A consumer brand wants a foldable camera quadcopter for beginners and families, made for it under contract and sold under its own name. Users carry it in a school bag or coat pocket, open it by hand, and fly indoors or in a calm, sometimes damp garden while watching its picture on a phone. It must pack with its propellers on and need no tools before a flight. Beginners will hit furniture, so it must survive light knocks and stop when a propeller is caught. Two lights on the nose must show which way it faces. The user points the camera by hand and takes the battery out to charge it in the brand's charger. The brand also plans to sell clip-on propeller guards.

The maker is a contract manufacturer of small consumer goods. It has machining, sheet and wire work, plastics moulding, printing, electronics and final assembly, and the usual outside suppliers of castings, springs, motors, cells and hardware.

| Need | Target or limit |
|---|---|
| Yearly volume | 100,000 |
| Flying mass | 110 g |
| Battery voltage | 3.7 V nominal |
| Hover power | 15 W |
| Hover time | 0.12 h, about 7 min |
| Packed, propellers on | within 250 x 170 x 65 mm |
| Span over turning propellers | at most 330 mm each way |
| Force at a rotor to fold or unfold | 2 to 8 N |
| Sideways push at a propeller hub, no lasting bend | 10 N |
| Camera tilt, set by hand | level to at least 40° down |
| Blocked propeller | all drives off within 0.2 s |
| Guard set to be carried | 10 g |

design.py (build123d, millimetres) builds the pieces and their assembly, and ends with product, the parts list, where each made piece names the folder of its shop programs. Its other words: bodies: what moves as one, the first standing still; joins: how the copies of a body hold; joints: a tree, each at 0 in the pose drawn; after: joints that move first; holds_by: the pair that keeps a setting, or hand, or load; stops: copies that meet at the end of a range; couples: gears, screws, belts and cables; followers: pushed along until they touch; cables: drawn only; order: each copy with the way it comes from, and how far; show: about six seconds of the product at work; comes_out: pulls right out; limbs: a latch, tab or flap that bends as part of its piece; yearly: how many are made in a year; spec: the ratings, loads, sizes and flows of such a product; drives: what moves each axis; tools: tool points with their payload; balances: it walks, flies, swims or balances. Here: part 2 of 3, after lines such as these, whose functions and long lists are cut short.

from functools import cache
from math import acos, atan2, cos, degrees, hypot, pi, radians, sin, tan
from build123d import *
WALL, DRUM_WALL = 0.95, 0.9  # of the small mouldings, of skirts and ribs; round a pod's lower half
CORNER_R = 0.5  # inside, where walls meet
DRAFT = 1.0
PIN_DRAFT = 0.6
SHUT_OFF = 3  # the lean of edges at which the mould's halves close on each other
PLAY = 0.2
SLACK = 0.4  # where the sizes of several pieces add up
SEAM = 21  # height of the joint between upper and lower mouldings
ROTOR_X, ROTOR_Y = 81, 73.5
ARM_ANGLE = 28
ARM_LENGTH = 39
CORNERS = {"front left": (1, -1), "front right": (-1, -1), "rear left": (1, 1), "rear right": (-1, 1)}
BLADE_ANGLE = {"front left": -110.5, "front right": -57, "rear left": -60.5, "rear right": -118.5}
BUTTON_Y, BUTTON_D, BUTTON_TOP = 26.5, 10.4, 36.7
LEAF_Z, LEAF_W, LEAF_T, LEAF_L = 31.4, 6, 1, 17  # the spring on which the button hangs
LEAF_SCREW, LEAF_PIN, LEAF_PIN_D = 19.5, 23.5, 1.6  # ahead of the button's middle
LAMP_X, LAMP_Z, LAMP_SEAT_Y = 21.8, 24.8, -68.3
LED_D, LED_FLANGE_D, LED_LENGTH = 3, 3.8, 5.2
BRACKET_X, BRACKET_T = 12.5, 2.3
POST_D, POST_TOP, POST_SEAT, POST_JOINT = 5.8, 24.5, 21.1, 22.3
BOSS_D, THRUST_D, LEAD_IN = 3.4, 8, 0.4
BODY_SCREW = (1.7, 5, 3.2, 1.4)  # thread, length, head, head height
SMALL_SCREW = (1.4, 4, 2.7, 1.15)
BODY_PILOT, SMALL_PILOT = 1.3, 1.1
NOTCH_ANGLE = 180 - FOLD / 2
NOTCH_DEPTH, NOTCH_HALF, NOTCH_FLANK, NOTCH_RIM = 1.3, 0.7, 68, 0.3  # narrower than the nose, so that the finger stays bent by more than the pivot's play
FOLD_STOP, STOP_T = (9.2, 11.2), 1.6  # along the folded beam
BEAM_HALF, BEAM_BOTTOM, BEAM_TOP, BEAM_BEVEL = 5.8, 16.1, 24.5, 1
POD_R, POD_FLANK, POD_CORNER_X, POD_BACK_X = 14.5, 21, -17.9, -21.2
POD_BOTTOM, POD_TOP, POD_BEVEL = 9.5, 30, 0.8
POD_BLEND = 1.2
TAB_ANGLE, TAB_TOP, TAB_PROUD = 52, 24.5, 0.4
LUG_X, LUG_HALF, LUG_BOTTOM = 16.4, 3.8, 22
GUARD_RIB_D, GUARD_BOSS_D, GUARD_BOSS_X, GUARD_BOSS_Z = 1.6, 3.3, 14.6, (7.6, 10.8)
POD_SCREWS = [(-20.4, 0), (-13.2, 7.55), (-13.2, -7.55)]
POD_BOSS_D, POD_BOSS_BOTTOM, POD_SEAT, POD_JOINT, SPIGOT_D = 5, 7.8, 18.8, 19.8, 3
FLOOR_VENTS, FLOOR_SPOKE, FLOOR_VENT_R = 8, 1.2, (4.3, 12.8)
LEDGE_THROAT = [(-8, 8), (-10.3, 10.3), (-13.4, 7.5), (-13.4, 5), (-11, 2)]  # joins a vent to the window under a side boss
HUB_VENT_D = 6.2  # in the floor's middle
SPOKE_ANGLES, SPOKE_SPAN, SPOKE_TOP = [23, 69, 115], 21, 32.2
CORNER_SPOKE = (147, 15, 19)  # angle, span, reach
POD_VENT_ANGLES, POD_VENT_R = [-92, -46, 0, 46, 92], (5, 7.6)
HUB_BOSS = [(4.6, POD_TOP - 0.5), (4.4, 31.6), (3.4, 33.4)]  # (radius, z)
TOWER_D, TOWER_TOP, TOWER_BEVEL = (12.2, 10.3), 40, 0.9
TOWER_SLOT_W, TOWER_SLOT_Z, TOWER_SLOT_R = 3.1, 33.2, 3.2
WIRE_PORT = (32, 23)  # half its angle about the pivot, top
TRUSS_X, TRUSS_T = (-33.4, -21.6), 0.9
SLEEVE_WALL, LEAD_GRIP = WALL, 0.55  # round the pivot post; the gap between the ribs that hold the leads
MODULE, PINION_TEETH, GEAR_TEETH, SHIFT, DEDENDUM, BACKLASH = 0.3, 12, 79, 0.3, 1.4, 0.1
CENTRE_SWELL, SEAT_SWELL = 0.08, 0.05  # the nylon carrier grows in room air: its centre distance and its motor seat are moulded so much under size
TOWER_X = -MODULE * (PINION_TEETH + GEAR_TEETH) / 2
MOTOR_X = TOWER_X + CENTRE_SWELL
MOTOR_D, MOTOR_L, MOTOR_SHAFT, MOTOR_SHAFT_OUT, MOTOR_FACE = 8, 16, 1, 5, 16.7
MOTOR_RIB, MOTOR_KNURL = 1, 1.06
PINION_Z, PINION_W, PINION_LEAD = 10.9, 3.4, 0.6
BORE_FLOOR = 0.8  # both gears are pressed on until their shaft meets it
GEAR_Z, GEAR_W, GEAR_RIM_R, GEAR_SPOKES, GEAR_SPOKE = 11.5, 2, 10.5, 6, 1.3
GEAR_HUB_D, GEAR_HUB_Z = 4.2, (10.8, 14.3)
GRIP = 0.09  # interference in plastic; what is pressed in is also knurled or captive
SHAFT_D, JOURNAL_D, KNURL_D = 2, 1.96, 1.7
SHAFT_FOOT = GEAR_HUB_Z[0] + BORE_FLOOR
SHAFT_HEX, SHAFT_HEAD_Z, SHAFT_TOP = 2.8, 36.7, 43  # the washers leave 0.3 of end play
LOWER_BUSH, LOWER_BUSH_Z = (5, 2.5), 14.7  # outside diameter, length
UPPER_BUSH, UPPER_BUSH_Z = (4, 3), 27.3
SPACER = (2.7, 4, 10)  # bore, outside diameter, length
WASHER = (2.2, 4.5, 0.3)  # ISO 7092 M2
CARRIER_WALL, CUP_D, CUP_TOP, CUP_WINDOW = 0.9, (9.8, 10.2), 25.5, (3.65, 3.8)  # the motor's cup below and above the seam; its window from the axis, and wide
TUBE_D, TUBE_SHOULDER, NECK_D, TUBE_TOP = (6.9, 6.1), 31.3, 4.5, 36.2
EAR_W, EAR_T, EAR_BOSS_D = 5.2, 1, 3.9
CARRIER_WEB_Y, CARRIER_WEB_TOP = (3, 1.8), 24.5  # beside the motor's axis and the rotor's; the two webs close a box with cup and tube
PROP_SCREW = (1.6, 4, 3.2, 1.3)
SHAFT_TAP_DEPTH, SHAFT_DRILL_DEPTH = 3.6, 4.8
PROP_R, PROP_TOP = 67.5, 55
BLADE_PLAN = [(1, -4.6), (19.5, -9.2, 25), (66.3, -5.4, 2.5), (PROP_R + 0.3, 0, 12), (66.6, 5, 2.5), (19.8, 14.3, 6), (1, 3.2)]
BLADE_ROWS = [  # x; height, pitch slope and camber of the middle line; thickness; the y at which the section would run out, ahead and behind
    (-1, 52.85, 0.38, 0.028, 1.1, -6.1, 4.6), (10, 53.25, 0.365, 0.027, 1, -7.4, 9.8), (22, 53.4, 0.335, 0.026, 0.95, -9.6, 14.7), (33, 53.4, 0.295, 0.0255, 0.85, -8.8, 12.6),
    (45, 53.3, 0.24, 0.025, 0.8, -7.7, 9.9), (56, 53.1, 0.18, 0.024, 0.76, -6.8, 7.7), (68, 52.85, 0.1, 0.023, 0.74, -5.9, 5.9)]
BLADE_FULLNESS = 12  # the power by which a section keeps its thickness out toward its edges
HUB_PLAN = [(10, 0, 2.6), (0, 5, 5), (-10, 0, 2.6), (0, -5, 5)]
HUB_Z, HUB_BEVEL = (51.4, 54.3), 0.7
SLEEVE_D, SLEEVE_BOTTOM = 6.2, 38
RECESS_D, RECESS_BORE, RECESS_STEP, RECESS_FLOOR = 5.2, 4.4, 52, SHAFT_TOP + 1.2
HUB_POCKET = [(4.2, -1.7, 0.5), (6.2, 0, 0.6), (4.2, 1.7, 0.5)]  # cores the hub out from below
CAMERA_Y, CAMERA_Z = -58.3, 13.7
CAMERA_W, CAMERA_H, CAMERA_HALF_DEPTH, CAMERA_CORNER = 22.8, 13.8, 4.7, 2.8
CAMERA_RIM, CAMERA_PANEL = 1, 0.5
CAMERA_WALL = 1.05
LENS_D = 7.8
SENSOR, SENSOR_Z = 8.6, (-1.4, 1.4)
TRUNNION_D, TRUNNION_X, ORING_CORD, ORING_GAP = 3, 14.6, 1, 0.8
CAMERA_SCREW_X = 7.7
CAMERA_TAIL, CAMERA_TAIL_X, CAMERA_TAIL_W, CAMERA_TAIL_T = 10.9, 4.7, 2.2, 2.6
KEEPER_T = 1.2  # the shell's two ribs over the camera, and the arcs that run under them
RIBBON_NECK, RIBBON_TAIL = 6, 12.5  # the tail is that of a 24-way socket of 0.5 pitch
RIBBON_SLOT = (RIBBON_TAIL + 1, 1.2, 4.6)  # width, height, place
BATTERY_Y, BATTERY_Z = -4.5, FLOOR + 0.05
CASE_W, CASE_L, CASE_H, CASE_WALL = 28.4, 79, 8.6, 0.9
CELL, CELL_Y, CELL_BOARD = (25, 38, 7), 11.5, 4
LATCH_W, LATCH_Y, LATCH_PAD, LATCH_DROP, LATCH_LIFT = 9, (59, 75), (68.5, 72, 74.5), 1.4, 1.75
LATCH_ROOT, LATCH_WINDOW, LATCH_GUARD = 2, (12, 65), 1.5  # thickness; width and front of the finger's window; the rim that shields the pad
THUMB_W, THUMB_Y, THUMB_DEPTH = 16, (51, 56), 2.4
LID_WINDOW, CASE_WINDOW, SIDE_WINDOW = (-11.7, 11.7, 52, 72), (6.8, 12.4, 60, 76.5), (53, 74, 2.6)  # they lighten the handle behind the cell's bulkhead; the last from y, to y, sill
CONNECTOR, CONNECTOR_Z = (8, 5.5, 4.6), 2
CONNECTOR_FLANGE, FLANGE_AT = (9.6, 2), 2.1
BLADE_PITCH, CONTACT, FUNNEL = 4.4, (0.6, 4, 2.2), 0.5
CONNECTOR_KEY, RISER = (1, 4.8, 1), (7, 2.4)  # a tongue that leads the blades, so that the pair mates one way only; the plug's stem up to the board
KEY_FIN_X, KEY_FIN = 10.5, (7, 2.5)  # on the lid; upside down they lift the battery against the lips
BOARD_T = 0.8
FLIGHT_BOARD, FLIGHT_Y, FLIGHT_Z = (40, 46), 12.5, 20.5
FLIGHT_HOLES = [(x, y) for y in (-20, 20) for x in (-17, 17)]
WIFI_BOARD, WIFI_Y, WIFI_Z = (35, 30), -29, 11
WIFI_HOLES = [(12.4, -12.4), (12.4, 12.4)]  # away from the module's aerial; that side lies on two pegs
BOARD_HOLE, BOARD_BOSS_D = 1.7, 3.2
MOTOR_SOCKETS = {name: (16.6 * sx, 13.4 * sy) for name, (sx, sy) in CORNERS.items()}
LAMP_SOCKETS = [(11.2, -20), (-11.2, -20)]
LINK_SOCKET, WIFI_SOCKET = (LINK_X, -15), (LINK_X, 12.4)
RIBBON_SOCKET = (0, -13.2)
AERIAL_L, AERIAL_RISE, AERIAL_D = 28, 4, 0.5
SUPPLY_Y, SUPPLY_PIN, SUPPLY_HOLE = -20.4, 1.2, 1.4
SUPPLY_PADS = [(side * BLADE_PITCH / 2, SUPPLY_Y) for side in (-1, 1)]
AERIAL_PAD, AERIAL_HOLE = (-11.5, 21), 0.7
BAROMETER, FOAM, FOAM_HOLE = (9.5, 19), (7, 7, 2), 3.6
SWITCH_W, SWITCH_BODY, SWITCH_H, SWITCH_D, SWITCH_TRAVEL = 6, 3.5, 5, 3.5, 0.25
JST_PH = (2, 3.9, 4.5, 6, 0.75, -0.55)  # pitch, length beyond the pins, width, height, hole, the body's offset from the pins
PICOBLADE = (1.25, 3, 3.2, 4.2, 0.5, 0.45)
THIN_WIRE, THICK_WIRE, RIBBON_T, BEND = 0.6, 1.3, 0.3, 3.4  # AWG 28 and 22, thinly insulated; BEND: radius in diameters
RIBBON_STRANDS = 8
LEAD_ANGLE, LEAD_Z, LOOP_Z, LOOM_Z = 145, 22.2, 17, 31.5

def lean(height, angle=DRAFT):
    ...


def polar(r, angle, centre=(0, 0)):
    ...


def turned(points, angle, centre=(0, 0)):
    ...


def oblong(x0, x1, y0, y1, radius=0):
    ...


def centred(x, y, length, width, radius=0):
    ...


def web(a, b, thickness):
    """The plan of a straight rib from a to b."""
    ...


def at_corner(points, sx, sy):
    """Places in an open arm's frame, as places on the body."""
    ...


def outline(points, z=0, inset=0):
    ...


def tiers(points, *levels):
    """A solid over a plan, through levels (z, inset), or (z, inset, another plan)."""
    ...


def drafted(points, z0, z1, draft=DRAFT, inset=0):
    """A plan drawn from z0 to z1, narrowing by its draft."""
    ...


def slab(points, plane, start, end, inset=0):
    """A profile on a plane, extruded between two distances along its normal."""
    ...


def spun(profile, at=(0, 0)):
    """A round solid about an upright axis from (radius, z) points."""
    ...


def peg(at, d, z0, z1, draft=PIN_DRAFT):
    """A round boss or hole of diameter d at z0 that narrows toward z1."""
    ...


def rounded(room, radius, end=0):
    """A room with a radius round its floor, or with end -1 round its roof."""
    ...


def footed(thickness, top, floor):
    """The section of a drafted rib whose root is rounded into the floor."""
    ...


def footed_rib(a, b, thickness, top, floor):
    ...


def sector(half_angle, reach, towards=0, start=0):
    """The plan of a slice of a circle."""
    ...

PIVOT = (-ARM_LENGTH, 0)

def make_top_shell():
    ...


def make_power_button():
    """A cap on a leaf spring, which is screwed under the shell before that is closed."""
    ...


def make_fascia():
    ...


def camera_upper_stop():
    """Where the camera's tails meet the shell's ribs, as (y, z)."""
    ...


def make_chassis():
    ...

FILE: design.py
# ---------------------------------------------------------------- arm

def pod_plan():
    half = (90 + POD_FLANK) / 2
    tip = polar(POD_R / cos(radians(half)), half)
    corner = (POD_R + POD_CORNER_X * sin(radians(POD_FLANK))) / cos(radians(POD_FLANK))
    return [(*tip, POD_R), (POD_CORNER_X, corner, 1.3), (POD_BACK_X, 0, 14), (POD_CORNER_X, -corner, 1.3), (tip[0], -tip[1], POD_R)]


BEAM_PLAN = [(-16, BEAM_HALF), (-ARM_LENGTH - BEAM_HALF, BEAM_HALF, BEAM_HALF), (-ARM_LENGTH - BEAM_HALF, -BEAM_HALF, BEAM_HALF), (-16, -BEAM_HALF)]
MOTOR_AT, TOWER_AT = (MOTOR_X, 0), (TOWER_X, 0)


def blend_plan(back=0):
    """The flare where the beam runs into the pod."""
    x, half = POD_BACK_X - 0.4 + back, BEAM_HALF - 0.15
    return [(x, half), (x, -half), (x + 3.2, -half - POD_BLEND * 1.5), (x + 5, -half - POD_BLEND * 1.5), (x + 5, half + POD_BLEND * 1.5), (x + 3.2, half + POD_BLEND * 1.5)]


@cache
def arm_form(wall=0, radius=0):
    """The lower half of an arm as one solid; with a wall, the room inside it, with that radius in its corners."""
    top = SEAM + bool(wall)
    with BuildPart() as form:
        for plan, bottom, side in ((pod_plan(), POD_BOTTOM, wall * DRUM_WALL / WALL), (BEAM_PLAN, BEAM_BOTTOM, wall)):
            add(rounded(tiers(plan, (top, side - lean(top - SEAM)), (bottom + wall, side + lean(SEAM - bottom - wall))), radius))
        if not wall:
            add(tiers(blend_plan(), (SEAM, 0), (BEAM_BOTTOM + 0.1, 0.09), (BEAM_BOTTOM - POD_BLEND, 0.5, blend_plan(1.2))))
    return form.part


@cache
def arm_top_form(wall=0):
    """The upper half of an arm as one solid; with a wall, the room inside it."""
    bottom = SEAM - bool(wall)
    rim = wall - lean(SEAM - bottom)
    with BuildPart() as form:
        for plan, top, bevel in ((pod_plan(), POD_TOP, POD_BEVEL), (BEAM_PLAN, BEAM_TOP, BEAM_BEVEL)):
            eave = top - bevel - wall * 0.45
            add(tiers(plan, (bottom, rim), (eave, wall + lean(eave - SEAM)), (top - wall, wall * 0.45 + lean(eave - SEAM) + bevel)))
        if not wall:
            add(tiers(blend_plan(), (SEAM, 0), (BEAM_TOP - BEAM_BEVEL, 0.05), (BEAM_TOP - 0.1, 0.7, blend_plan(-0.7)), (BEAM_TOP + POD_BLEND, 0.8, blend_plan(0.8))))
    return form.part


def tab_slice(grow=0, z0=SEAM, reach=30):
    return drafted(sector(TAB_ANGLE, reach * 2, 0, 8), z0, TAB_TOP + grow, 2, -grow)


def tab_band():
    """The part of the drum's wall that rises into the top; it stands a little proud."""
    rise = TAB_TOP + 1 - SEAM
    return (tiers(pod_plan(), (SEAM, 0), (SEAM + rise, -TAB_PROUD)) - tiers(pod_plan(), (SEAM, DRUM_WALL), (SEAM + rise, DRUM_WALL - lean(rise)))) & tab_slice()


def floor_vents():
    """The floor under the wheel is a spoked ring."""
    with BuildPart() as vents:
        with BuildSketch(Plane.XY.offset(POD_BOTTOM + WALL)) as plan:
            Circle(FLOOR_VENT_R[1])
            Circle(FLOOR_VENT_R[0], mode=Mode.SUBTRACT)
            Polygon(*LEDGE_THROAT, align=None)
            mirror(about=Plane.XZ)
            with PolarLocations(POD_R / 2, FLOOR_VENTS):
                Rectangle(POD_R + 1, FLOOR_SPOKE, mode=Mode.SUBTRACT)
            fillet(plan.vertices(), 0.7)
            Circle(HUB_VENT_D / 2)
        extrude(amount=-WALL - 0.5)
    return vents.solids()


def pod_wells():
    return [peg(POD_SCREWS[0], SMALL_SCREW[2] + 0.4, POD_BOSS_BOTTOM - 1, POD_SEAT), *under_ledges()]


def pod_boss_plan(x, y):
    """A screw boss of the pod; those at the sides reach to its flank."""
    reach = oblong(-POD_BOSS_D / 2, 5 if y else POD_BOSS_D / 2, -POD_BOSS_D / 2, POD_BOSS_D / 2, POD_BOSS_D / 2)
    return turned(reach, (90 + POD_FLANK) * y / abs(y or 1), (x, y))


def under_ledges():
    """The side bosses are ledges on the drum's wall, each over a window in the floor."""
    bottom, inset = POD_BOTTOM - 0.5, DRUM_WALL + lean(SEAM - POD_BOTTOM) + 0.02
    within = drafted(pod_plan(), bottom, POD_SEAT, PIN_DRAFT, inset)
    return [drafted(pod_boss_plan(*at), POD_SEAT, bottom, -SHUT_OFF, -0.05) & within for at in POD_SCREWS[1:]]


def truss():
    """Ribs in the lower half of the beam: one across at the stops and one at the pod, and a cross that keeps the channel from twisting."""
    (x0, x1), half = TRUSS_X, BEAM_HALF - 0.6
    cross = [((x0 + 0.15, side * (half - 0.15)), (x1 - 0.15, side * (0.15 - half))) for side in (1, -1)]
    return [footed_rib(*ends, TRUSS_T, SEAM, BEAM_BOTTOM + WALL) & arm_form(WALL / 2) for ends in (*cross, *(((x, -half), (x, half)) for x in TRUSS_X))]


def bore_radius(z):
    """The pivot's bore follows the draft of the chassis post."""
    return (POST_D + PLAY) / 2 - lean(z - BEAM_BOTTOM + 0.6, PIN_DRAFT)


def pivot_bore(z0, z1):
    """Runs on the chassis post, with a lead-in below."""
    return spun([(bore_radius(z0) + LEAD_IN * (0.7 if z0 < SEAM else 0.25), z0), (bore_radius(z0 + LEAD_IN), z0 + LEAD_IN), (bore_radius(z1), z1)], PIVOT)


def detent_notches():
    """Two notches with rounded rims, in the arm's round root."""
    rim = BEAM_HALF - 0.1
    bottom = NOTCH_HALF - (rim - BEAM_HALF + NOTCH_DEPTH) / tan(radians(NOTCH_FLANK))
    half = [(BEAM_HALF - NOTCH_DEPTH, bottom), (rim, NOTCH_HALF, NOTCH_RIM), (BEAM_HALF, NOTCH_HALF + 1.6), (BEAM_HALF + 1, NOTCH_HALF + 1.6)]
    plan = [*half, *((x, -y, *r) for x, y, *r in reversed(half))]
    return [drafted(turned(plan, side * NOTCH_ANGLE, PIVOT), SEAM, BEAM_BOTTOM - 0.1, -PIN_DRAFT) for side in (1, -1)]


def make_arm():
    with BuildPart() as arm:
        add(arm_form())
        add(arm_form(WALL, CORNER_R), mode=Mode.SUBTRACT)
        # the tab that rises into the top, with the lug, rib and boss for a propeller guard
        add(tab_band())
        add(slab(oblong(POD_R - 1.1, LUG_X + 1, -LUG_HALF, LUG_HALF), Plane.XY, LUG_BOTTOM, TAB_TOP - 0.1) & peg((-12, 0), 2 * (LUG_X + 12), SEAM, TAB_TOP, 0) - peg((0, 0), 2 * POD_R - 1, SEAM, TAB_TOP, 0))
        add(peg((POD_R + 0.1, 0), GUARD_RIB_D, LUG_BOTTOM + 0.5, POD_BOTTOM, 0) - arm_form(WALL))
        add(peg((GUARD_BOSS_X, 0), GUARD_BOSS_D, GUARD_BOSS_Z[1], GUARD_BOSS_Z[0], DRAFT) - arm_form(WALL))
        add(peg((GUARD_BOSS_X, 0), GUARD_BOSS_D - 1.9, GUARD_BOSS_Z[0], POD_BOTTOM, 0), mode=Mode.SUBTRACT)
        # screw bosses; the one under the beam shows outside
        add(peg(POD_SCREWS[0], POD_BOSS_D, BEAM_BOTTOM + 0.5, POD_BOSS_BOTTOM) - arm_form(WALL))
        add([drafted(pod_boss_plan(*at), SEAM, POD_BOTTOM, -PIN_DRAFT) & arm_form(WALL / 2) & arm_form() for at in POD_SCREWS])
        add(truss())
        for side in (1, -1):  # the beam's walls run on to the side bosses
            wall = web((TRUSS_X[1], side * (BEAM_HALF - 1)), (POD_SCREWS[1][0] - 1, side * (BEAM_HALF + 0.1)), WALL)
            add(drafted(wall, SEAM, POD_BOTTOM, -PIN_DRAFT) & arm_form(WALL / 2))
        add(pod_wells(), mode=Mode.SUBTRACT)
        add([spun([(SMALL_SCREW[0] / 2 + 0.1, POD_SEAT), (SMALL_SCREW[0] / 2 + 0.1, POD_JOINT), (SPIGOT_D / 2 + 0.05, POD_JOINT), (SPIGOT_D / 2 + 0.1, SEAM)], at) for at in POD_SCREWS], mode=Mode.SUBTRACT)
        # the rib that grips the leads, pivot sleeve and detent notches
        add(drafted(centred(TRUSS_X[0], 0, TRUSS_T, 2 * (BEAM_HALF - WALL) - PLAY), SEAM - 0.5, LEAD_Z - LEAD_GRIP / 2, 0))
        with BuildSketch(Plane.XZ.shift_origin((*PIVOT, 0))):
            add(Face(outline(footed(2 * (bore_radius(SEAM) + SLEEVE_WALL), SEAM, BEAM_BOTTOM + WALL))))
            split(bisect_by=Plane.YZ)
        revolve(axis=Axis((*PIVOT, 0), (0, 0, 1)))
        for side in (1, -1):
            backing = [(x, y) for x, y in sector(17, BEAM_HALF - 0.3, 0, POST_D / 2 + 0.9)]
            add(drafted(turned(backing, side * NOTCH_ANGLE, PIVOT), SEAM, BEAM_BOTTOM + 0.4, -PIN_DRAFT))
        add([*detent_notches(), pivot_bore(BEAM_BOTTOM, SEAM), *floor_vents()], mode=Mode.SUBTRACT)
    return arm.part


def tower(wall=0):
    """The hood over the motor; with a wall, the room inside it, which passes the leads and the rotor's draught all round the can."""
    foot, head = (d / 2 - wall * 1.01 for d in TOWER_D)
    return spun([(foot, POD_TOP - 1), (head, TOWER_TOP - TOWER_BEVEL - wall * 0.45), (head - TOWER_BEVEL + wall * 0.55, TOWER_TOP - wall)], TOWER_AT)


def tower_slots():
    half, top = TOWER_SLOT_W / 2, TOWER_TOP + 0.5
    foot = half - lean(top - TOWER_SLOT_Z, 1.5)
    slot = slab([(-half, top), (-foot, TOWER_SLOT_Z, 1), (foot, TOWER_SLOT_Z, 1), (half, top)], Plane.YZ, TOWER_SLOT_R, TOWER_D[0] / 2)
    return [Pos(*TOWER_AT) * Rot(0, 0, 90 * k) * slot for k in range(4)]


def hub_bore():
    """Pilots the carrier's bearing tube, and passes its neck."""
    r, neck = (TUBE_D[1] + PLAY) / 2 - 0.03, (NECK_D + PLAY) / 2
    return spun([(r + 0.5, POD_TOP - WALL - 0.1), (r + 0.02, POD_TOP - 0.3), (r, TUBE_SHOULDER + 0.1), (neck + 0.2, TUBE_SHOULDER + 0.1), (neck, TUBE_SHOULDER + 0.5), (neck, HUB_BOSS[-1][1])])


def spoke(angle, span, reach):
    """A wedge on the pod's roof that falls from the hub to the rim."""
    cone = spun([(reach, POD_TOP - 0.3), (reach, POD_TOP + 0.08), (HUB_BOSS[1][0] - 0.8, SPOKE_TOP)])
    return cone & slab(sector(span / 2, 2 * POD_R, angle, 2), Plane.XY, POD_TOP - 1, POD_TOP + 3)


def pod_vents():
    return [slab(sector(8, POD_VENT_R[1], angle, POD_VENT_R[0]), Plane.XY, POD_TOP - WALL, POD_TOP + 0.1) for angle in POD_VENT_ANGLES]


def wire_port():
    return drafted(turned(sector(WIRE_PORT[0], BEAM_HALF + 2, 0, BEAM_HALF - WALL - 0.3), 180, PIVOT), SEAM - 0.5, WIRE_PORT[1], 3)


def make_arm_top():
    inside = arm_top_form(WALL / 2) & arm_top_form()
    rim = POD_BEVEL + 0.3
    with BuildPart() as top:
        add(arm_top_form())
        add([arm_top_form(WALL), tab_slice(0.25, SEAM - 0.5), wire_port()], mode=Mode.SUBTRACT)
        # spokes, hub, bridge and tower on the pod
        add([spoke(side * angle, SPOKE_SPAN, POD_R - rim) for angle in SPOKE_ANGLES for side in (1, -1)])
        add([spoke(side * CORNER_SPOKE[0], *CORNER_SPOKE[1:]) & slab(pod_plan(), Plane.XY, SEAM, TOWER_TOP, rim) for side in (1, -1)])
        add([spun(HUB_BOSS), drafted(oblong(TOWER_X + 3, -2.5, -1.2, 1.2), POD_TOP - 0.5, SPOKE_TOP + 0.4, 8), tower()])
        # bosses that clamp the carrier's ears, pivot sleeve, and the rib that backs the open stop and grips the leads
        reach = oblong(-EAR_BOSS_D / 2, 5, -EAR_BOSS_D / 2, EAR_BOSS_D / 2, EAR_BOSS_D / 2)
        add([drafted(at_ear(reach, side), SEAM + EAR_T, POD_TOP, -PIN_DRAFT) & inside for side in (1, -1)])
        add(peg(POD_SCREWS[0], SPIGOT_D, SEAM, POD_TOP, -PIN_DRAFT) & inside)
        add([spun([(SPIGOT_D / 2 - 0.25, POD_JOINT), (SPIGOT_D / 2, POD_JOINT + LEAD_IN), (SPIGOT_D / 2, SEAM + (EAR_T if at[1] else 0))], at) for at in POD_SCREWS])
        add(peg(PIVOT, 2 * (bore_radius(SEAM) + SLEEVE_WALL), SEAM, BEAM_TOP - 0.4, -PIN_DRAFT))
        add(drafted(centred(TRUSS_X[0], 0, STOP_T, 2 * BEAM_HALF), LEAD_Z + LEAD_GRIP / 2, BEAM_TOP, -PIN_DRAFT) & inside)
        add([peg(at, SMALL_PILOT + 0.05, POD_JOINT, POD_TOP - 2 if at[1] else BEAM_TOP - WALL) for at in POD_SCREWS], mode=Mode.SUBTRACT)
        add([hub_bore(), tower(WALL), pivot_bore(SEAM, BEAM_TOP)], mode=Mode.SUBTRACT)
        keeper = oblong(MOTOR_D / 2 - 1, TOWER_D[1] / 2 - 0.2, -WALL / 2, WALL / 2)  # ribs that keep the motor down
        add([drafted(turned(keeper, side * 45, TOWER_AT), MOTOR_FACE + MOTOR_L + PLAY, TOWER_TOP - 0.5, -PIN_DRAFT) & tower(WALL / 2) for side in (1, -1)])
        add([*tower_slots(), *pod_vents()], mode=Mode.SUBTRACT)
    return top.part


# ---------------------------------------------------------------- motor carrier

def at_ear(points, side):
    """A plan about a side screw of the pod, with its x toward the pod's flank."""
    return turned(points, side * (90 + POD_FLANK), (POD_SCREWS[1][0], side * POD_SCREWS[1][1]))


def shaft_bore():
    """One core pin forms both bush seats."""
    low, up = LOWER_BUSH[0] / 2 - GRIP / 2, UPPER_BUSH[0] / 2 - GRIP / 2
    foot, step, ledge = LOWER_BUSH_Z, LOWER_BUSH_Z + LOWER_BUSH[1], UPPER_BUSH_Z + UPPER_BUSH[1]
    return spun([(low + 0.3, foot - 0.1), (low, foot + 0.3), (low, step), (low - 0.22, step), (up + 0.14, UPPER_BUSH_Z - 0.3), (up, UPPER_BUSH_Z), (up, ledge),
                 (SHAFT_D / 2 + 0.27, ledge), (SHAFT_D / 2 + 0.2, TUBE_TOP + 0.5)])


def motor_seat():
    """The motor is pushed in from above onto a ledge; four straight crush ribs hold it from its face up, and air passes between them."""
    r = (MOTOR_D - GRIP - SEAT_SWELL) / 2
    seat = spun([(r, MOTOR_FACE), (r, CUP_TOP - 0.8), (r + 0.3, CUP_TOP + 0.1)], MOTOR_AT)
    ribs = [drafted(turned(centred(0, 0, MOTOR_D + 2, MOTOR_RIB), angle, MOTOR_AT), MOTOR_FACE - 1, CUP_TOP + 1, PIN_DRAFT) for angle in (45, -45)]
    return seat + (peg(MOTOR_AT, MOTOR_D + 0.25, MOTOR_FACE, CUP_TOP + 0.1, -PIN_DRAFT) - ribs)


def cup_window():
    return drafted(oblong(MOTOR_X - 7, MOTOR_X - CUP_WINDOW[0], -CUP_WINDOW[1] / 2, CUP_WINDOW[1] / 2), SEAM, MOTOR_FACE - CARRIER_WALL, -SHUT_OFF - 1)


def make_motor_carrier():
    """Holds motor and rotor shaft at the gears' centre distance; the pod's halves clamp its ears."""
    floor = MOTOR_FACE - CARRIER_WALL
    low, up, neck = TUBE_D[0] / 2, TUBE_D[1] / 2, NECK_D / 2
    with BuildPart() as carrier:
        add(spun([(low - 0.07, LOWER_BUSH_Z + 0.1), (low, SEAM), (up + 0.08, SEAM + EAR_T), (up - 0.03, TUBE_SHOULDER), (neck, TUBE_SHOULDER), (neck - 0.06, TUBE_TOP)]))
        add([peg(MOTOR_AT, CUP_D[0], SEAM, floor), peg(MOTOR_AT, CUP_D[1], SEAM, CUP_TOP)])
        for side in (1, -1):
            plan = web((MOTOR_X, side * CARRIER_WEB_Y[0]), (0, side * CARRIER_WEB_Y[1]), CARRIER_WALL)
            add([drafted(plan, SEAM, z, PIN_DRAFT) for z in (MOTOR_FACE, CARRIER_WEB_TOP)])
            add(slab(at_ear(oblong(-4.5, 1.5, -EAR_W / 2, EAR_W / 2, 0.5), side), Plane.XY, SEAM, SEAM + EAR_T))
            fork = (SPIGOT_D + 0.1) / 2
            add(slab(at_ear(oblong(-fork, 4, -fork, fork, fork), side), Plane.XY, SEAM, SEAM + EAR_T), mode=Mode.SUBTRACT)
        add([cup_window(), shaft_bore(), motor_seat(), peg(MOTOR_AT, MODULE * PINION_TEETH + 1.4, floor, MOTOR_FACE, 0)], mode=Mode.SUBTRACT)
    return carrier.part


# ---------------------------------------------------------------- drive

def teeth(count, shift, addendum=1.0):
    """The outline of a 20 degree involute gear, with a tooth on +x."""
    pressure = radians(20)
    pitch = MODULE * count / 2
    base, tip, root = pitch * cos(pressure), pitch + MODULE * (addendum + shift), pitch - MODULE * (DEDENDUM - shift)
    involute = lambda a: tan(a) - a
    half = (MODULE * (pi / 2 + 2 * shift * tan(pressure)) - BACKLASH / 2) / (2 * pitch) + involute(pressure)
    flank = lambda r: degrees(half - involute(acos(min(base / r, 1))))
    start = max(base, root)
    middle = (start + tip) / 2
    edges = []
    for k in range(count):
        at = 360 * k / count
        for side in (-1, 1):
            edges.append(Edge.make_three_point_arc(*(polar(r, at + side * flank(r)) for r in (start, middle, tip))))
            if root < start:
                edges.append(Edge.make_line(polar(root, at + side * flank(start)), polar(start, at + side * flank(start))))
        edges.append(Edge.make_line(polar(tip, at - flank(tip)), polar(tip, at + flank(tip))))
        edges.append(Edge.make_line(polar(root, at + flank(start)), polar(root, at + 360 / count - flank(start))))
    return Face(Wire(edges))


def make_spur_gear():
    with BuildPart() as gear:
        with BuildSketch(Plane.XY.offset(GEAR_Z)):
            add(teeth(GEAR_TEETH, -SHIFT))
            Circle(GEAR_RIM_R, mode=Mode.SUBTRACT)
        extrude(amount=GEAR_W)
        with BuildSketch(Plane.XY.offset(GEAR_Z)):
            with PolarLocations(GEAR_RIM_R / 2 + 0.2, GEAR_SPOKES):
                Rectangle(GEAR_RIM_R, GEAR_SPOKE)
        extrude(amount=GEAR_SPOKE)
        add(peg((0, 0), GEAR_HUB_D, *GEAR_HUB_Z, 0))
        r = (KNURL_D - GRIP) / 2
        add(spun([(r, SHAFT_FOOT), (r, GEAR_HUB_Z[1] - 0.3), (r + 0.1, GEAR_HUB_Z[1])]), mode=Mode.SUBTRACT)
    return gear.part


def make_pinion():
    r = (MOTOR_KNURL - GRIP) / 2
    with BuildPart() as pinion:
        with BuildSketch():
            add(teeth(PINION_TEETH, SHIFT, 0.85))
        extrude(amount=PINION_W)
        root = MODULE * (PINION_TEETH / 2 - DEDENDUM + SHIFT)
        add(spun([(root - 0.1, 0), (root + 0.9, PINION_LEAD), (root + 0.9, PINION_W)]), mode=Mode.INTERSECT)  # the teeth are pointed, to slide into mesh
        add(spun([(r, BORE_FLOOR), (r, PINION_W - 0.3), (r + 0.15, PINION_W)]), mode=Mode.SUBTRACT)
    return pinion.part

def make_rotor_shaft():
    r = KNURL_D / 2
    with BuildPart() as shaft:
        add(spun([(r - 0.15, SHAFT_FOOT), (r, SHAFT_FOOT + 0.3), (r, GEAR_HUB_Z[1]), (JOURNAL_D / 2, GEAR_HUB_Z[1] + 0.2), (JOURNAL_D / 2, SHAFT_HEAD_Z)]))
        with BuildSketch(Plane.XY.offset(SHAFT_HEAD_Z)):
            RegularPolygon(SHAFT_HEX / 2, 6, major_radius=False)
        extrude(amount=SHAFT_TOP - SHAFT_HEAD_Z)
        core = PROP_SCREW[0] / 2 - 0.175
        tapped, drilled = SHAFT_TOP - SHAFT_TAP_DEPTH, SHAFT_TOP - SHAFT_DRILL_DEPTH
        add(spun([(PROP_SCREW[0] / 2, SHAFT_TOP), (PROP_SCREW[0] / 2, tapped), (core, tapped), (core, drilled), (0, drilled - core * 0.6)]), mode=Mode.SUBTRACT)
    return shaft.part


def blade_line(row, side):
    """The upper (1), middle (0) or lower (-1) line of a blade's section, which thins toward both edges."""
    x, z, slope, camber, thickness, ahead, behind = row
    shares = [-cos(radians(angle)) for angle in range(0, 181, 15)]
    ys = [(ahead + behind + u * (behind - ahead)) / 2 for u in shares]
    return Edge.make_spline([(x, y, z - slope * y - camber * y * y + side * thickness / 2 * (1 - u**BLADE_FULLNESS)) for y, u in zip(ys, shares)], parameters=shares)


def blade():
    """A cambered, twisted aerofoil; its plan leaves a land of about half the thickness at the edges."""
    return Solid.make_loft([Wire([blade_line(row, 1), blade_line(row, -1)]) for row in BLADE_ROWS]) & slab(BLADE_PLAN, Plane.XY, 35, 60)


def hub_socket():
    """Slides over the shaft's hexagon head."""
    hexagon = [polar((SHAFT_HEX + 0.06) / 2 / cos(pi / 6), 60 * k) for k in range(6)]
    return tiers(hexagon, (SLEEVE_BOTTOM - 0.1, -0.45), (SLEEVE_BOTTOM + 0.4, -0.1), (SHAFT_TOP - 3, 0), (SHAFT_TOP, 0))


@cache
def make_propeller_cw():
    with BuildPart() as propeller:
        with PolarLocations(0, 2):
            add(blade())
        add(tiers(HUB_PLAN, (HUB_Z[0], 0), (HUB_Z[1], 0), (PROP_TOP, HUB_BEVEL)))
        add(peg((0, 0), SLEEVE_D, SLEEVE_BOTTOM, HUB_Z[0] + 0.5, -PIN_DRAFT))
        recess = [(PROP_SCREW[0] / 2 + 0.1, SHAFT_TOP), (PROP_SCREW[0] / 2 + 0.1, RECESS_FLOOR), (RECESS_BORE / 2, RECESS_FLOOR), (RECESS_BORE / 2 + 0.1, RECESS_STEP), (RECESS_D / 2 - 0.05, RECESS_STEP + 0.4), (RECESS_D / 2, PROP_TOP)]
        add([hub_socket(), spun(recess), *(drafted(turned(HUB_POCKET, angle), HUB_Z[0], PROP_TOP - 1.2) for angle in (0, 180))], mode=Mode.SUBTRACT)
    return propeller.part


def make_propeller_ccw():
    with BuildPart() as propeller:
        add(make_propeller_cw())
        mirror(about=Plane.XZ, mode=Mode.REPLACE)
    return propeller.part


# ---------------------------------------------------------------- camera housing

CAMERA_PLAN = centred(0, 0, CAMERA_W, CAMERA_H, CAMERA_CORNER)


def camera_half(way):
    """A cup with half of each trunnion and of each O-ring's shoulder."""
    shoulder = BRACKET_X - ORING_GAP
    with BuildPart() as half:
        add(drafted(CAMERA_PLAN, 0, way * CAMERA_HALF_DEPTH))
        with BuildSketch():
            Rectangle(2 * TRUNNION_X, TRUNNION_D / 2, align=(Align.CENTER, Align.MIN))
            Rectangle(2 * shoulder, TRUNNION_D / 2 + ORING_CORD + 0.1, align=(Align.CENTER, Align.MIN))
        revolve(axis=Axis((0, 0, 0), (way, 0, 0)), revolution_arc=180)
        add(camera_room(way), mode=Mode.SUBTRACT)
    return half.part


def camera_room(way):
    return rounded(drafted(CAMERA_PLAN, -way * 0.5, way * (CAMERA_HALF_DEPTH - CAMERA_WALL - (way > 0) * CAMERA_PANEL), inset=CAMERA_WALL), CORNER_R, -(way > 0))


def make_camera_front():
    panel = CAMERA_HALF_DEPTH - CAMERA_PANEL
    with BuildPart() as front:
        add(camera_half(1))
        add(drafted(CAMERA_PLAN, CAMERA_HALF_DEPTH + 0.1, panel, 20, CAMERA_RIM), mode=Mode.SUBTRACT)
        # a square nest for the module and two screw bosses
        add(drafted(centred(0, 0, SENSOR + 2.4, CAMERA_H - WALL), panel - 0.4, 0.3, PIN_DRAFT))
        add(slab(centred(0, 0, SENSOR + 0.1, SENSOR + 0.1), Plane.XY, 0, SENSOR_Z[1]), mode=Mode.SUBTRACT)
        with GridLocations(2 * CAMERA_SCREW_X, 0, 2, 1):
            add(peg((0, 0), SPIGOT_D, -1.2, panel - 0.4, -PIN_DRAFT))
            add(peg((0, 0), SMALL_PILOT, -1.2, panel - WALL, 0), mode=Mode.SUBTRACT)
        add(lens_hole(), mode=Mode.SUBTRACT)
    return front.part


def lens_hole():
    return peg((0, 0), LENS_D + 0.2, 0, CAMERA_HALF_DEPTH)


def camera_back_openings():
    seat = -1.2 - WALL
    wells = [peg((side * CAMERA_SCREW_X, 0), SMALL_SCREW[2] + 0.3, -CAMERA_HALF_DEPTH - 0.5, seat, 0) for side in (1, -1)]
    return [*wells, slab(centred(0, RIBBON_SLOT[2], *RIBBON_SLOT[:2]), Plane.XY, -CAMERA_HALF_DEPTH - 0.5, -CAMERA_HALF_DEPTH + CAMERA_WALL)]


def make_camera_back():
    inner = -CAMERA_HALF_DEPTH + 0.4
    with BuildPart() as back:
        add(camera_half(-1))
        add([drafted(oblong(side * (CAMERA_SCREW_X - 2.45), side * (CAMERA_W / 2 - 0.5), -2.45, 2.45, 0.4), inner, -0.2, PIN_DRAFT) for side in (1, -1)])
        with GridLocations(5, 0, 2, 1):
            add(drafted(centred(0, -0.5, 1.2, 6), inner, SENSOR_Z[0], PIN_DRAFT))  # ribs that clamp the module
        with GridLocations(2 * CAMERA_SCREW_X, 0, 2, 1):
            add(spun([(SMALL_SCREW[0] / 2 + 0.1, -1.3 - WALL), (SMALL_SCREW[0] / 2 + 0.1, -1.2), (SPIGOT_D / 2 + 0.06, -1.2), (SPIGOT_D / 2 + 0.1, 0)]), mode=Mode.SUBTRACT)
        with GridLocations(2 * CAMERA_TAIL_X, 0, 2, 1):
            add(drafted(centred(0, 0, CAMERA_TAIL_W, CAMERA_TAIL_T - 0.05), -CAMERA_TAIL, inner, -PIN_DRAFT))  # the tails that meet the stops
        reach = camera_upper_stop()[1] - CAMERA_Z - PLAY
        disc, above_slot = Plane.YZ * peg((0, 0), 2 * reach, -CAMERA_W, CAMERA_W, 0), RIBBON_SLOT[2] + RIBBON_SLOT[1] / 2 + PLAY
        arcs = [disc & drafted(oblong(x - KEEPER_T / 2, x + KEEPER_T / 2, above_slot, CAMERA_H), 0, -reach, PIN_DRAFT) for x in (-CAMERA_TAIL_X, CAMERA_TAIL_X)]
        add([arc - camera_room(-1) for arc in arcs])  # they run under the shell's ribs, which so keep the trunnions in their seats
        add(camera_back_openings(), mode=Mode.SUBTRACT)
    return back.part


# ---------------------------------------------------------------- battery case

CASE_PLAN = oblong(-CASE_W / 2, CASE_W / 2, 0, CASE_L, CASE_WALL + 0.7)


def case_room():
    return rounded(drafted(CASE_PLAN, CASE_H + 1, CASE_WALL, PIN_DRAFT, CASE_WALL - lean(1, PIN_DRAFT)), CORNER_R)


def side_windows():
    """Notches in the handle's walls, which the lid bridges."""
    y0, y1, sill = SIDE_WINDOW
    run = lean(CASE_H + 1 - sill, 10)
    return slab([(y0, CASE_H + 1), (y0 + run, sill, 1.5), (y1 - run, sill, 1.5), (y1, CASE_H + 1)], Plane.YZ, -CASE_W, CASE_W)


def socket_notch():
    return drafted(centred(0, 0, CONNECTOR[0] + 0.1, 4), CONNECTOR_Z, CASE_H + 1, -SHUT_OFF)


def latch_slots():
    y0, y1 = LATCH_Y
    half = LATCH_W / 2
    return slab([(-half - 1, y0), (-half, y0), (-half, y1), (half, y1), (half, y0), (half + 1, y0), (half + 1, y1 + 1), (-half - 1, y1 + 1)], Plane.XY, -0.5, LATCH_ROOT)


def thumb_pocket(wall=0):
    """A recess in the floor by which a thumb draws the battery out."""
    return rounded(drafted(oblong(-THUMB_W / 2, THUMB_W / 2, *THUMB_Y, 1), 0.1 if wall else -0.1, THUMB_DEPTH + wall, inset=-wall), CORNER_R + wall, -1)


def make_battery_case():
    with BuildPart() as case:
        add(drafted(CASE_PLAN, CASE_H, 0, PIN_DRAFT))
        add([case_room(), socket_notch(), side_windows()], mode=Mode.SUBTRACT)
        # latch: a tongue that tapers from the thumb pocket's wall, with a ramped pad
        tongue = [(THUMB_Y[1], 0.4), (THUMB_Y[1], LATCH_ROOT), (LATCH_Y[0] + 1, LATCH_ROOT), (LATCH_PAD[1], CASE_WALL), (LATCH_PAD[1], 0.4)]
        add([slab(tongue, Plane.YZ, -LATCH_W / 2, LATCH_W / 2), slab(oblong(-CASE_W / 2 + 0.5, CASE_W / 2 - 0.5, THUMB_Y[1], LATCH_Y[0]), Plane.XY, 0.4, LATCH_ROOT)])
        add(latch_slots(), mode=Mode.SUBTRACT)
        add(slab([(LATCH_PAD[0], 0), (LATCH_PAD[1], -LATCH_DROP), (LATCH_PAD[2], -LATCH_DROP), (LATCH_PAD[2], 0)], Plane.YZ, -LATCH_W / 2 + 0.5, LATCH_W / 2 - 0.5))
        bulkhead = [(side * (CASE_W / 2 - 0.5), THUMB_Y[0] - CASE_WALL / 2) for side in (-1, 1)]
        add([thumb_pocket(CASE_WALL), footed_rib(*bulkhead, CASE_WALL, CASE_H, CASE_WALL)])
        add(thumb_pocket(), mode=Mode.SUBTRACT)
        add([slab([(side * x, y, r) for x, y, r in oblong(*CASE_WINDOW, 1.5)], Plane.XY, 0, CASE_WALL) for side in (1, -1)], mode=Mode.SUBTRACT)
        # ribs under and behind the socket
        with GridLocations(CONNECTOR[0] - 1, 0, 2, 1):
            add(slab(oblong(-0.5, 0.5, 0.5, CONNECTOR[1] + 0.5), Plane.XY, 0.4, CONNECTOR_Z))
            add(drafted(oblong(-0.6, 0.6, CONNECTOR[1] + 0.1, CONNECTOR[1] + 1.3), 0.4, CONNECTOR_Z + CONNECTOR[2], PIN_DRAFT))
    return case.part


def make_battery_lid():
    cap = SEAM - SLACK - BATTERY_Z
    with BuildPart() as lid:
        with BuildSketch(Plane.XY.offset(CASE_H)):
            add(Face(outline(CASE_PLAN)))
            add(Face(outline(oblong(*LID_WINDOW, 2))), mode=Mode.SUBTRACT)
        extrude(amount=CASE_WALL)
        add(drafted(oblong(-CASE_W / 2 + 0.2, CASE_W / 2 - 0.2, CASE_L - 1.25, CASE_L - 0.1, 0.4), CASE_H + 0.5, cap, PIN_DRAFT))  # closes the mouth of the bay
        add(slab(oblong(-CONNECTOR[0] / 2, CONNECTOR[0] / 2, 0.1, 1.1), Plane.XY, CONNECTOR_Z + CONNECTOR[2], CASE_H + 0.5))  # holds the socket down
        add(drafted(centred(0, LATCH_PAD[-1] - 1, LATCH_W - 3, CASE_WALL), CASE_WALL + LATCH_LIFT, CASE_H + 0.5, -PIN_DRAFT))  # stops the latch
        add([drafted(centred(side * KEY_FIN_X, KEY_FIN[0] / 2 + 0.5, CASE_WALL + 0.2, KEY_FIN[0]), CASE_H + 0.5, CASE_H + CASE_WALL + KEY_FIN[1]) for side in (1, -1)])
        with Locations(*[(side * (CASE_W / 2 - CASE_WALL - 0.55), y) for side in (1, -1) for y in (5, THUMB_Y[0] - 5)]):
            add(slab(centred(0, 0, 0.95, 5), Plane.XY, CASE_H - 1.2, CASE_H + 0.5))  # locating tongues
    return lid.part


# ---------------------------------------------------------------- boards

def pin_places(at, kind, ways, angle=0):
    return turned([((k - (ways - 1) / 2) * kind[0], 0) for k in range(ways)], angle, at)


def bare_board(size, holes):
    with BuildPart() as board:
        with BuildSketch():
            RectangleRounded(*size, 2)
            for at, d in holes:
                with Locations(at):
                    Circle(d / 2, mode=Mode.SUBTRACT)
        extrude(amount=BOARD_T)
    return board.part


def make_flight_board():
    holes = [(at, BOARD_HOLE) for at in FLIGHT_HOLES] + [(at, SUPPLY_HOLE) for at in SUPPLY_PADS] + [(AERIAL_PAD, AERIAL_HOLE)]
    holes += [(pin, JST_PH[4]) for at in MOTOR_SOCKETS.values() for pin in pin_places(at, JST_PH, 2, 90)]
    holes += [(pin, PICOBLADE[4]) for at, ways in (*((at, 2) for at in LAMP_SOCKETS), (LINK_SOCKET, 4)) for pin in pin_places(at, PICOBLADE, ways)]
    return bare_board(FLIGHT_BOARD, holes)


def make_video_board():
    return bare_board(WIFI_BOARD, [(at, BOARD_HOLE) for at in WIFI_HOLES] + [(pin, PICOBLADE[4]) for pin in pin_places(WIFI_SOCKET, PICOBLADE, 4)])


def make_barometer_foam():
    with BuildPart() as foam:
        with BuildSketch():
            RectangleRounded(*FOAM[:2], 1)
        extrude(amount=FOAM[2])
    return foam.part


def make_foam_frame():
    """Stands round the barometer and carries the pad that keeps the draught off it."""
    with BuildPart() as frame:
        add(make_barometer_foam())
        Hole(FOAM_HOLE / 2)
    return frame.part


# ---------------------------------------------------------------- bought parts

def make_motor():
    """The front face lies on z = 0 and the shaft points down."""
    r = MOTOR_D / 2
    with BuildPart() as can:
        add(spun([(1.5, -0.5), (1.5, 0), (r - 0.4, 0), (r, 0.4), (r, MOTOR_L - 0.1), (r - 0.1, MOTOR_L), (r - 0.5, MOTOR_L), (r - 0.5, MOTOR_L - 0.4)]))
        add(peg((0, 0), MOTOR_SHAFT + 0.06, -1, MOTOR_L - 2, 0), mode=Mode.SUBTRACT)
    return can.part


def make_motor_shaft():
    """Its end is knurled, and drawn at the crests."""
    r, crest, run_out = MOTOR_SHAFT / 2, MOTOR_KNURL / 2, PINION_Z + PINION_W - MOTOR_FACE
    with BuildPart() as shaft:
        add(spun([(r - 0.1, -MOTOR_SHAFT_OUT), (crest, 0.2 - MOTOR_SHAFT_OUT), (crest, run_out), (r, run_out + 0.1), (r, MOTOR_L - 3)]))
    return shaft.part


def make_ring(bore, outside, length, edge=0):
    with BuildPart() as ring:
        with BuildSketch():
            Circle(outside / 2)
            Circle(bore / 2, mode=Mode.SUBTRACT)
        extrude(amount=length)
        if edge:
            chamfer(ring.edges().filter_by(GeomType.CIRCLE), edge)
    return ring.part


def make_screw(d, length, head, height, pointed=True):
    """A pan head screw with a cross recess."""
    tip = [(0.15, -length), (d / 2, 0.8 * d - length)] if pointed else [(d / 2 - 0.2, -length), (d / 2, 0.2 - length)]
    with BuildPart() as screw:
        add(spun([*tip, (d / 2, 0), (head / 2, 0), (head / 2, height * 0.55), (head * 0.34, height)]))
        with Locations((0, 0, height)):
            Box(head * 0.5, 0.3, height, mode=Mode.SUBTRACT)
            Box(0.3, head * 0.5, height, mode=Mode.SUBTRACT)
    return screw.part


def make_o_ring():
    with BuildPart() as ring:
        Torus((TRUNNION_D + ORING_CORD) / 2, ORING_CORD / 2)
    return ring.part


def make_headlight():
    with BuildPart() as led:
        add(spun([(LED_FLANGE_D / 2, 0), (LED_FLANGE_D / 2, 1), (LED_D / 2, 1), (LED_D / 2, LED_LENGTH - LED_D / 2)]))
        with Locations((0, 0, LED_LENGTH - LED_D / 2)):
            Sphere(LED_D / 2)
        with Locations((-1.27, 0, -1), (1.27, 0, -1)):
            Box(0.5, 0.5, 2)  # legs, cropped
    return led.part


def make_camera_module():
    face = CAMERA_HALF_DEPTH - CAMERA_PANEL
    with BuildPart() as module:
        add(slab(centred(0, 0, SENSOR, SENSOR), Plane.XY, *SENSOR_Z))
        add(peg((0, 0), LENS_D, SENSOR_Z[1], face - 0.1, 0))
        add(peg((0, 0), LENS_D - 1.2, face - 1, face, 0), mode=Mode.SUBTRACT)
    return module.part


def make_camera_lens():
    face, r = CAMERA_HALF_DEPTH - CAMERA_PANEL, LENS_D / 2 - 0.6
    with BuildPart() as lens:
        with BuildSketch(Plane.XZ):
            with BuildLine():
                Polyline((0, face + 0.2), (0, face - 1), (r, face - 1), (r, face - 0.5))
                TangentArc((0, face + 0.2), (r, face - 0.5), tangent=(1, 0))
            make_face()
        revolve(axis=Axis.Z)
    return lens.part


def make_cell():
    with BuildPart() as cell:
        Box(*CELL, align=(Align.CENTER, Align.MIN, Align.MIN))
        fillet(cell.edges().filter_by(Axis.Y), 2)
    return cell.part


def make_cell_board():
    with BuildPart() as board:
        with Locations((0, 0, CELL[2] / 2)):
            Box(CELL[0] - 4, CELL_BOARD - 1.5, 3.6, align=(Align.CENTER, Align.MAX, Align.CENTER))
    return board.part


def make_battery_socket():
    """The blades' slots and the key's groove open in funnels."""
    blade = (CONTACT[0] + 0.04, CONTACT[2] + 0.6)
    key = (CONNECTOR_KEY[0] + 0.6, 2 * CONNECTOR_KEY[2] + 0.8)
    ways = [(centred(side * BLADE_PITCH / 2, CONNECTOR[2] / 2, *blade), CONTACT[1], FUNNEL) for side in (1, -1)] + [(centred(0, 0, *key), CONNECTOR_KEY[1], 0.3)]
    with BuildPart() as socket:
        Box(*CONNECTOR, align=(Align.CENTER, Align.MIN, Align.MIN))
        with Locations((0, FLANGE_AT, CONNECTOR[2] / 2)):
            Box(*CONNECTOR_FLANGE, CONNECTOR[2])  # behind the case's wall
        add([Plane.XZ * tiers(plan, (0, -mouth), (-2 * mouth, 0), (-depth - 0.2, 0)) for plan, depth, mouth in ways], mode=Mode.SUBTRACT)
    return socket.part


def make_battery_plug():
    """It hangs under the flight board on two solder pins."""
    board, y = FLIGHT_Z - BATTERY_Z - CONNECTOR_Z, FLIGHT_Y + SUPPLY_Y - BATTERY_Y + 0.1
    prongs = [(centred(side * BLADE_PITCH / 2, CONNECTOR[2] / 2, CONTACT[0], CONTACT[2]), CONTACT[1]) for side in (1, -1)]
    prongs += [(centred(0, CONNECTOR_KEY[2] / 2 + 0.2, CONNECTOR_KEY[0], CONNECTOR_KEY[2]), CONNECTOR_KEY[1])]
    with BuildPart() as plug:
        Box(*CONNECTOR, align=(Align.CENTER, Align.MAX, Align.MIN))
        with Locations((0, -FLANGE_AT, CONNECTOR[2] / 2)):
            Box(*CONNECTOR_FLANGE, CONNECTOR[2])  # in the chassis's slots
        add([Plane.XZ * tiers(plan, (0, 0), (0.6 - length, 0), (-length, 0.2)) for plan, length in prongs])
        add(slab(centred(0, y, *RISER), Plane.XY, CONNECTOR[2], board))
        add([peg((x, y), SUPPLY_PIN, board, board + BOARD_T + 1, 0) for x, _ in SUPPLY_PADS])
    return plug.part


def make_radio_aerial():
    """A quarter wave of wire, bent to lie along the body."""
    with BuildPart() as aerial:
        with BuildLine():
            FilletPolyline((0, 0, -BOARD_T - 0.5), (0, 0, AERIAL_RISE), (0, AERIAL_L, AERIAL_RISE), radius=2)
        with BuildSketch(Plane.XY.offset(-BOARD_T - 0.5)):
            Circle(AERIAL_D / 2)
        sweep()
        add(spun([(0.7, 0), (AERIAL_D / 2, 0.6)]))
    return aerial.part


def make_switch():
    with BuildPart() as body:
        Box(SWITCH_W, SWITCH_W, SWITCH_BODY, align=(Align.CENTER, Align.CENTER, Align.MIN))
        with GridLocations(SWITCH_W + 1.5, 4.5, 2, 2):
            Box(1.5, 0.7, 0.3, align=(Align.CENTER, Align.CENTER, Align.MIN))
        add(peg((0, 0), SWITCH_D + 0.1, SWITCH_BODY - 0.8 - SWITCH_TRAVEL, SWITCH_BODY, 0), mode=Mode.SUBTRACT)
    return body.part


def make_switch_plunger():
    with BuildPart() as plunger:
        add(spun([(SWITCH_D / 2, SWITCH_BODY - 0.8), (SWITCH_D / 2, SWITCH_H - 0.15), (SWITCH_D / 2 - 0.15, SWITCH_H)]))
    return plunger.part


def make_socket(kind, ways):
    """A shrouded board header with a key slot."""
    pitch, ends, width, height, hole, y = kind
    length = (ways - 1) * pitch + ends
    with BuildPart() as socket:
        add(slab(centred(0, y, length, width), Plane.XY, 0, height))
        add([slab(centred(0, y, length - 1, width - 1), Plane.XY, 1.2, height), slab(centred(0, y + width / 2, 1.2, 1.2), Plane.XY, 1.2, height)], mode=Mode.SUBTRACT)
        add([peg(at, hole - 0.15, 0.5, -BOARD_T - 1.2, 0) for at in pin_places((0, 0), kind, ways)])
    return socket.part


def make_plug(kind, ways):
    pitch, ends, width, height, _, y = kind
    length = (ways - 1) * pitch + ends
    with BuildPart() as plug:
        add([slab(centred(0, y, length - 1 + GRIP / 2, width - 1), Plane.XY, 1.2, height), slab(centred(0, y + width / 2 - 0.4, 1.1, 0.7), Plane.XY, 1.5, height)])
        add(slab(centred(0, y, length - 0.1, width - 0.4), Plane.XY, height, height + 1.2))
    return plug.part


# ---------------------------------------------------------------- places

def arm_place(name):
    sx, sy = CORNERS[name]
    return Location((sx * ROTOR_X, sy * ROTOR_Y, 0), (0, 0, degrees(atan2(sy * sin(radians(ARM_ANGLE)), sx * cos(radians(ARM_ANGLE))))))


def rotor_place(name):
    sx, sy = CORNERS[name]
    return Location((sx * ROTOR_X, sy * ROTOR_Y, 0), (0, 0, BLADE_ANGLE[name]))


ARMS = [arm_place(name) for name in CORNERS]
ROTORS = {name: rotor_place(name) for name in CORNERS}
CAMERA = Location((0, CAMERA_Y, CAMERA_Z), (90, 0, 0))
BATTERY = Location((0, BATTERY_Y, BATTERY_Z))
FLIGHT = Location((0, FLIGHT_Y, FLIGHT_Z + BOARD_T))  # the boards' upper faces
WIFI = Location((0, WIFI_Y, WIFI_Z + BOARD_T))
SWITCH = Location((0, BUTTON_Y, FLIGHT_Z + BOARD_T))
UPWARD = Rot(180, 0, 0)
MOTOR_PLUGS = [FLIGHT * Pos(*MOTOR_SOCKETS[name]) * Rot(0, 0, -90 * sy) for name, (_, sy) in CORNERS.items()]  # pin 1 is the outer one, and plus
LAMP_PLUGS = [FLIGHT * Pos(*at) for at in LAMP_SOCKETS]
LINK_PLUGS = [FLIGHT * Pos(*LINK_SOCKET), WIFI * Pos(*WIFI_SOCKET)]
LAMPS = [Location((side * LAMP_X, LAMP_SEAT_Y + 1, LAMP_Z), (90, 0, 0)) for side in (1, -1)]


# ---------------------------------------------------------------- wires

def lead(d, colour, *runs):
    """A wire along runs (body, corner, corner, ...), with every corner bent round."""
    bodies = [run[0] for run in runs for _ in run[1:]]
    spots = [Vector(spot) for run in runs for spot in run[1:]]
    ways = [(b - a).normalized() for a, b in zip(spots, spots[1:])]
    through = [(bodies[0], spots[0], ways[0])]
    for body, spot, come, go in zip(bodies[1:], spots[1:], ways, ways[1:]):
        half = radians(come.get_angle(go)) / 2
        reach, sag = BEND * d * tan(half), BEND * d * (1 / cos(half) - 1)
        middle = [(body, spot + (go - come).normalized() * sag, (come + go).normalized())] if half > 0.5 else []
        through += [(body, spot - come * reach, come), *middle, (body, spot + go * reach, go)]
    through.append((bodies[-1], spots[-1], ways[-1]))
    through = [b for a, b in zip([None, *through], through) if not a or (b[1] - a[1]).length > 0.3]
    return {"d": d, "finish": colour + " plastic", "through": [[body, [round(v, 2) for v in spot], [round(v, 3) for v in way]] for body, spot, way in through]}


def plug_mouth(place, kind, ways, k):
    return (place * Pos(*pin_places((0, 0), kind, ways)[k], kind[3] + 1.2)).position


def motor_leads():
    """From the motor's cap down beside its can and cup, along the beam, round the pivot's sleeve and through a slack loop in the body to the board."""
    cap, arch = MOTOR_FACE + MOTOR_L - 0.4, MOTOR_FACE + MOTOR_L + 1.7
    channel = (bore_radius(SEAM) + SLEEVE_WALL + BEAM_HALF - WALL) / 2
    for (name, (sx, sy)), plug in zip(CORNERS.items(), MOTOR_PLUGS):
        for side, colour in zip((1, -1), ("red", "blue") if sx != sy else ("white", "black")):
            start = (MOTOR_X + 0.3, side * 0.6)
            can, cup = (polar(d / 2 + 0.4, side * LEAD_ANGLE, MOTOR_AT) for d in (MOTOR_D, CUP_D[1]))
            round_sleeve = [(*polar(channel + 0.1, side * angle, PIVOT), LEAD_Z) for angle in (77, 102, 127)]
            arm = [(*start, cap), (*start, arch), (*can, arch), (*can, POD_TOP - 0.5), (*cup, CUP_TOP + 0.5), (*cup, LEAD_Z), *round_sleeve, (PIVOT[0] - 5.2, side * 0.45, LEAD_Z)]
            loop = [(PIVOT[0] - 8.6 + side * 0.4, side * 0.45, LEAD_Z), (PIVOT[0] - 9.6 + side * 0.4, 7.4 + side * 0.4, LEAD_Z), (PIVOT[0] - 23, 6.2 + side * 0.4, LEAD_Z)]
            mouth, z = plug_mouth(plug, JST_PH, 2, side < 0), LOOM_Z - side * 0.5
            x = sx * (20 + side * 0.4)
            loom = [(x, sy * 46, LOOP_Z), (x, sy * 39, LOOP_Z), (mouth.X + sx * side * 0.4, sy * 38.5, z), (mouth.X, mouth.Y, z), mouth]
            yield lead(THIN_WIRE, colour, (name + " arm", *at_corner(arm, sx, sy)), ("frame", *at_corner(loop, sx, sy), *loom))


def body_leads():
    for k, (side, colour) in enumerate(((-1, "red"), (1, "black"))):
        x, z = side * BLADE_PITCH / 2, BATTERY_Z + CONNECTOR_Z + CONNECTOR[2] / 2
        yield lead(THICK_WIRE, colour, ("battery", (x, BATTERY_Y + CELL_Y - CELL_BOARD + 1.5, z), (x, BATTERY_Y + CONNECTOR[1], z)))
        for lamp, plug in zip(LAMPS, LAMP_PLUGS):
            leg, mouth = (lamp * Pos(side * 1.27, 0, -2)).position, plug_mouth(plug, PICOBLADE, 2, k)
            yield lead(THIN_WIRE, colour, ("frame", leg, leg + Vector(0, 5, 0), (mouth.X * 1.4, -56, LAMP_Z + 2), (mouth.X, -30, LOOM_Z - 1), (mouth.X, mouth.Y, LOOM_Z - 1), mouth))
    for k, colour in enumerate(("red", "black", "yellow", "white")):
        a, b = (plug_mouth(plug, PICOBLADE, 4, k) for plug in LINK_PLUGS)
        yield lead(THIN_WIRE, colour, ("frame", a, (a.X, a.Y, LOOM_Z - 1), (b.X, b.Y, LOOM_Z - 1), b))
    slot, socket = CAMERA_Z + RIBBON_SLOT[2], WIFI.position + Vector(*RIBBON_SOCKET, 0.9)
    for share, _ in pin_places((0, 0), (1 / (RIBBON_STRANDS - 1),), RIBBON_STRANDS):
        x, tail = share * (RIBBON_NECK - RIBBON_T), share * (RIBBON_TAIL - RIBBON_T)
        yield lead(RIBBON_T, "orange", ("camera", (x, CAMERA_Y - SENSOR_Z[0], slot - 0.5), (x, CAMERA_Y + 2.8, slot), (x, CAMERA_Y + CAMERA_HALF_DEPTH + 1, slot)),
                   ("frame", (x, CAMERA_Y + 7, SEAM + 2), (x, socket.Y - 4, SEAM + 2), (tail, socket.Y - 3.6, socket.Z), (tail, socket.Y, socket.Z)))


if __name__ == "__main__":
    arm, arm_top, gear, pinion, shaft = make_arm(), make_arm_top(), make_spur_gear(), make_pinion(), make_rotor_shaft()
    carrier, motor, motor_shaft, washer, spacer = make_motor_carrier(), make_motor(), make_motor_shaft(), make_ring(*WASHER), make_ring(*SPACER)
    lower_bush, upper_bush = make_ring(SHAFT_D, *LOWER_BUSH, 0.15), make_ring(SHAFT_D, *UPPER_BUSH, 0.15)
    propeller_cw, propeller_ccw = make_propeller_cw(), make_propeller_ccw()
    body_screw, small_screw, propeller_screw = make_screw(*BODY_SCREW), make_screw(*SMALL_SCREW), make_screw(*PROP_SCREW, pointed=False)
    headlight, o_ring = make_headlight(), make_o_ring()
    motor_socket, motor_plug = make_socket(JST_PH, 2), make_plug(JST_PH, 2)
    lamp_socket, lamp_plug = make_socket(PICOBLADE, 2), make_plug(PICOBLADE, 2)
    link_socket, link_plug = make_socket(PICOBLADE, 4), make_plug(PICOBLADE, 4)
    assembly = Compound(children=[
        Location() * make_chassis(),  # Chassis-1
        Location() * make_top_shell(),  # Top shell-1
        Location() * make_fascia(),  # Fascia-1
        Pos(0, BUTTON_Y) * make_power_button(),  # Power button-1
        Pos(0, BUTTON_Y - LEAF_SCREW, LEAF_Z) * UPWARD * small_screw,  # Button screw-1
        *[place * headlight for place in LAMPS],  # Headlight
        *[place * arm for place in ARMS],  # Arm
        *[place * arm_top for place in ARMS],  # Arm top
        *[place * carrier for place in ARMS],  # Motor carrier
        *[place * Pos(MOTOR_X, 0, MOTOR_FACE) * motor for place in ARMS],  # Motor
        *[place * Pos(MOTOR_X, 0, MOTOR_FACE) * motor_shaft for place in ARMS],  # Motor shaft
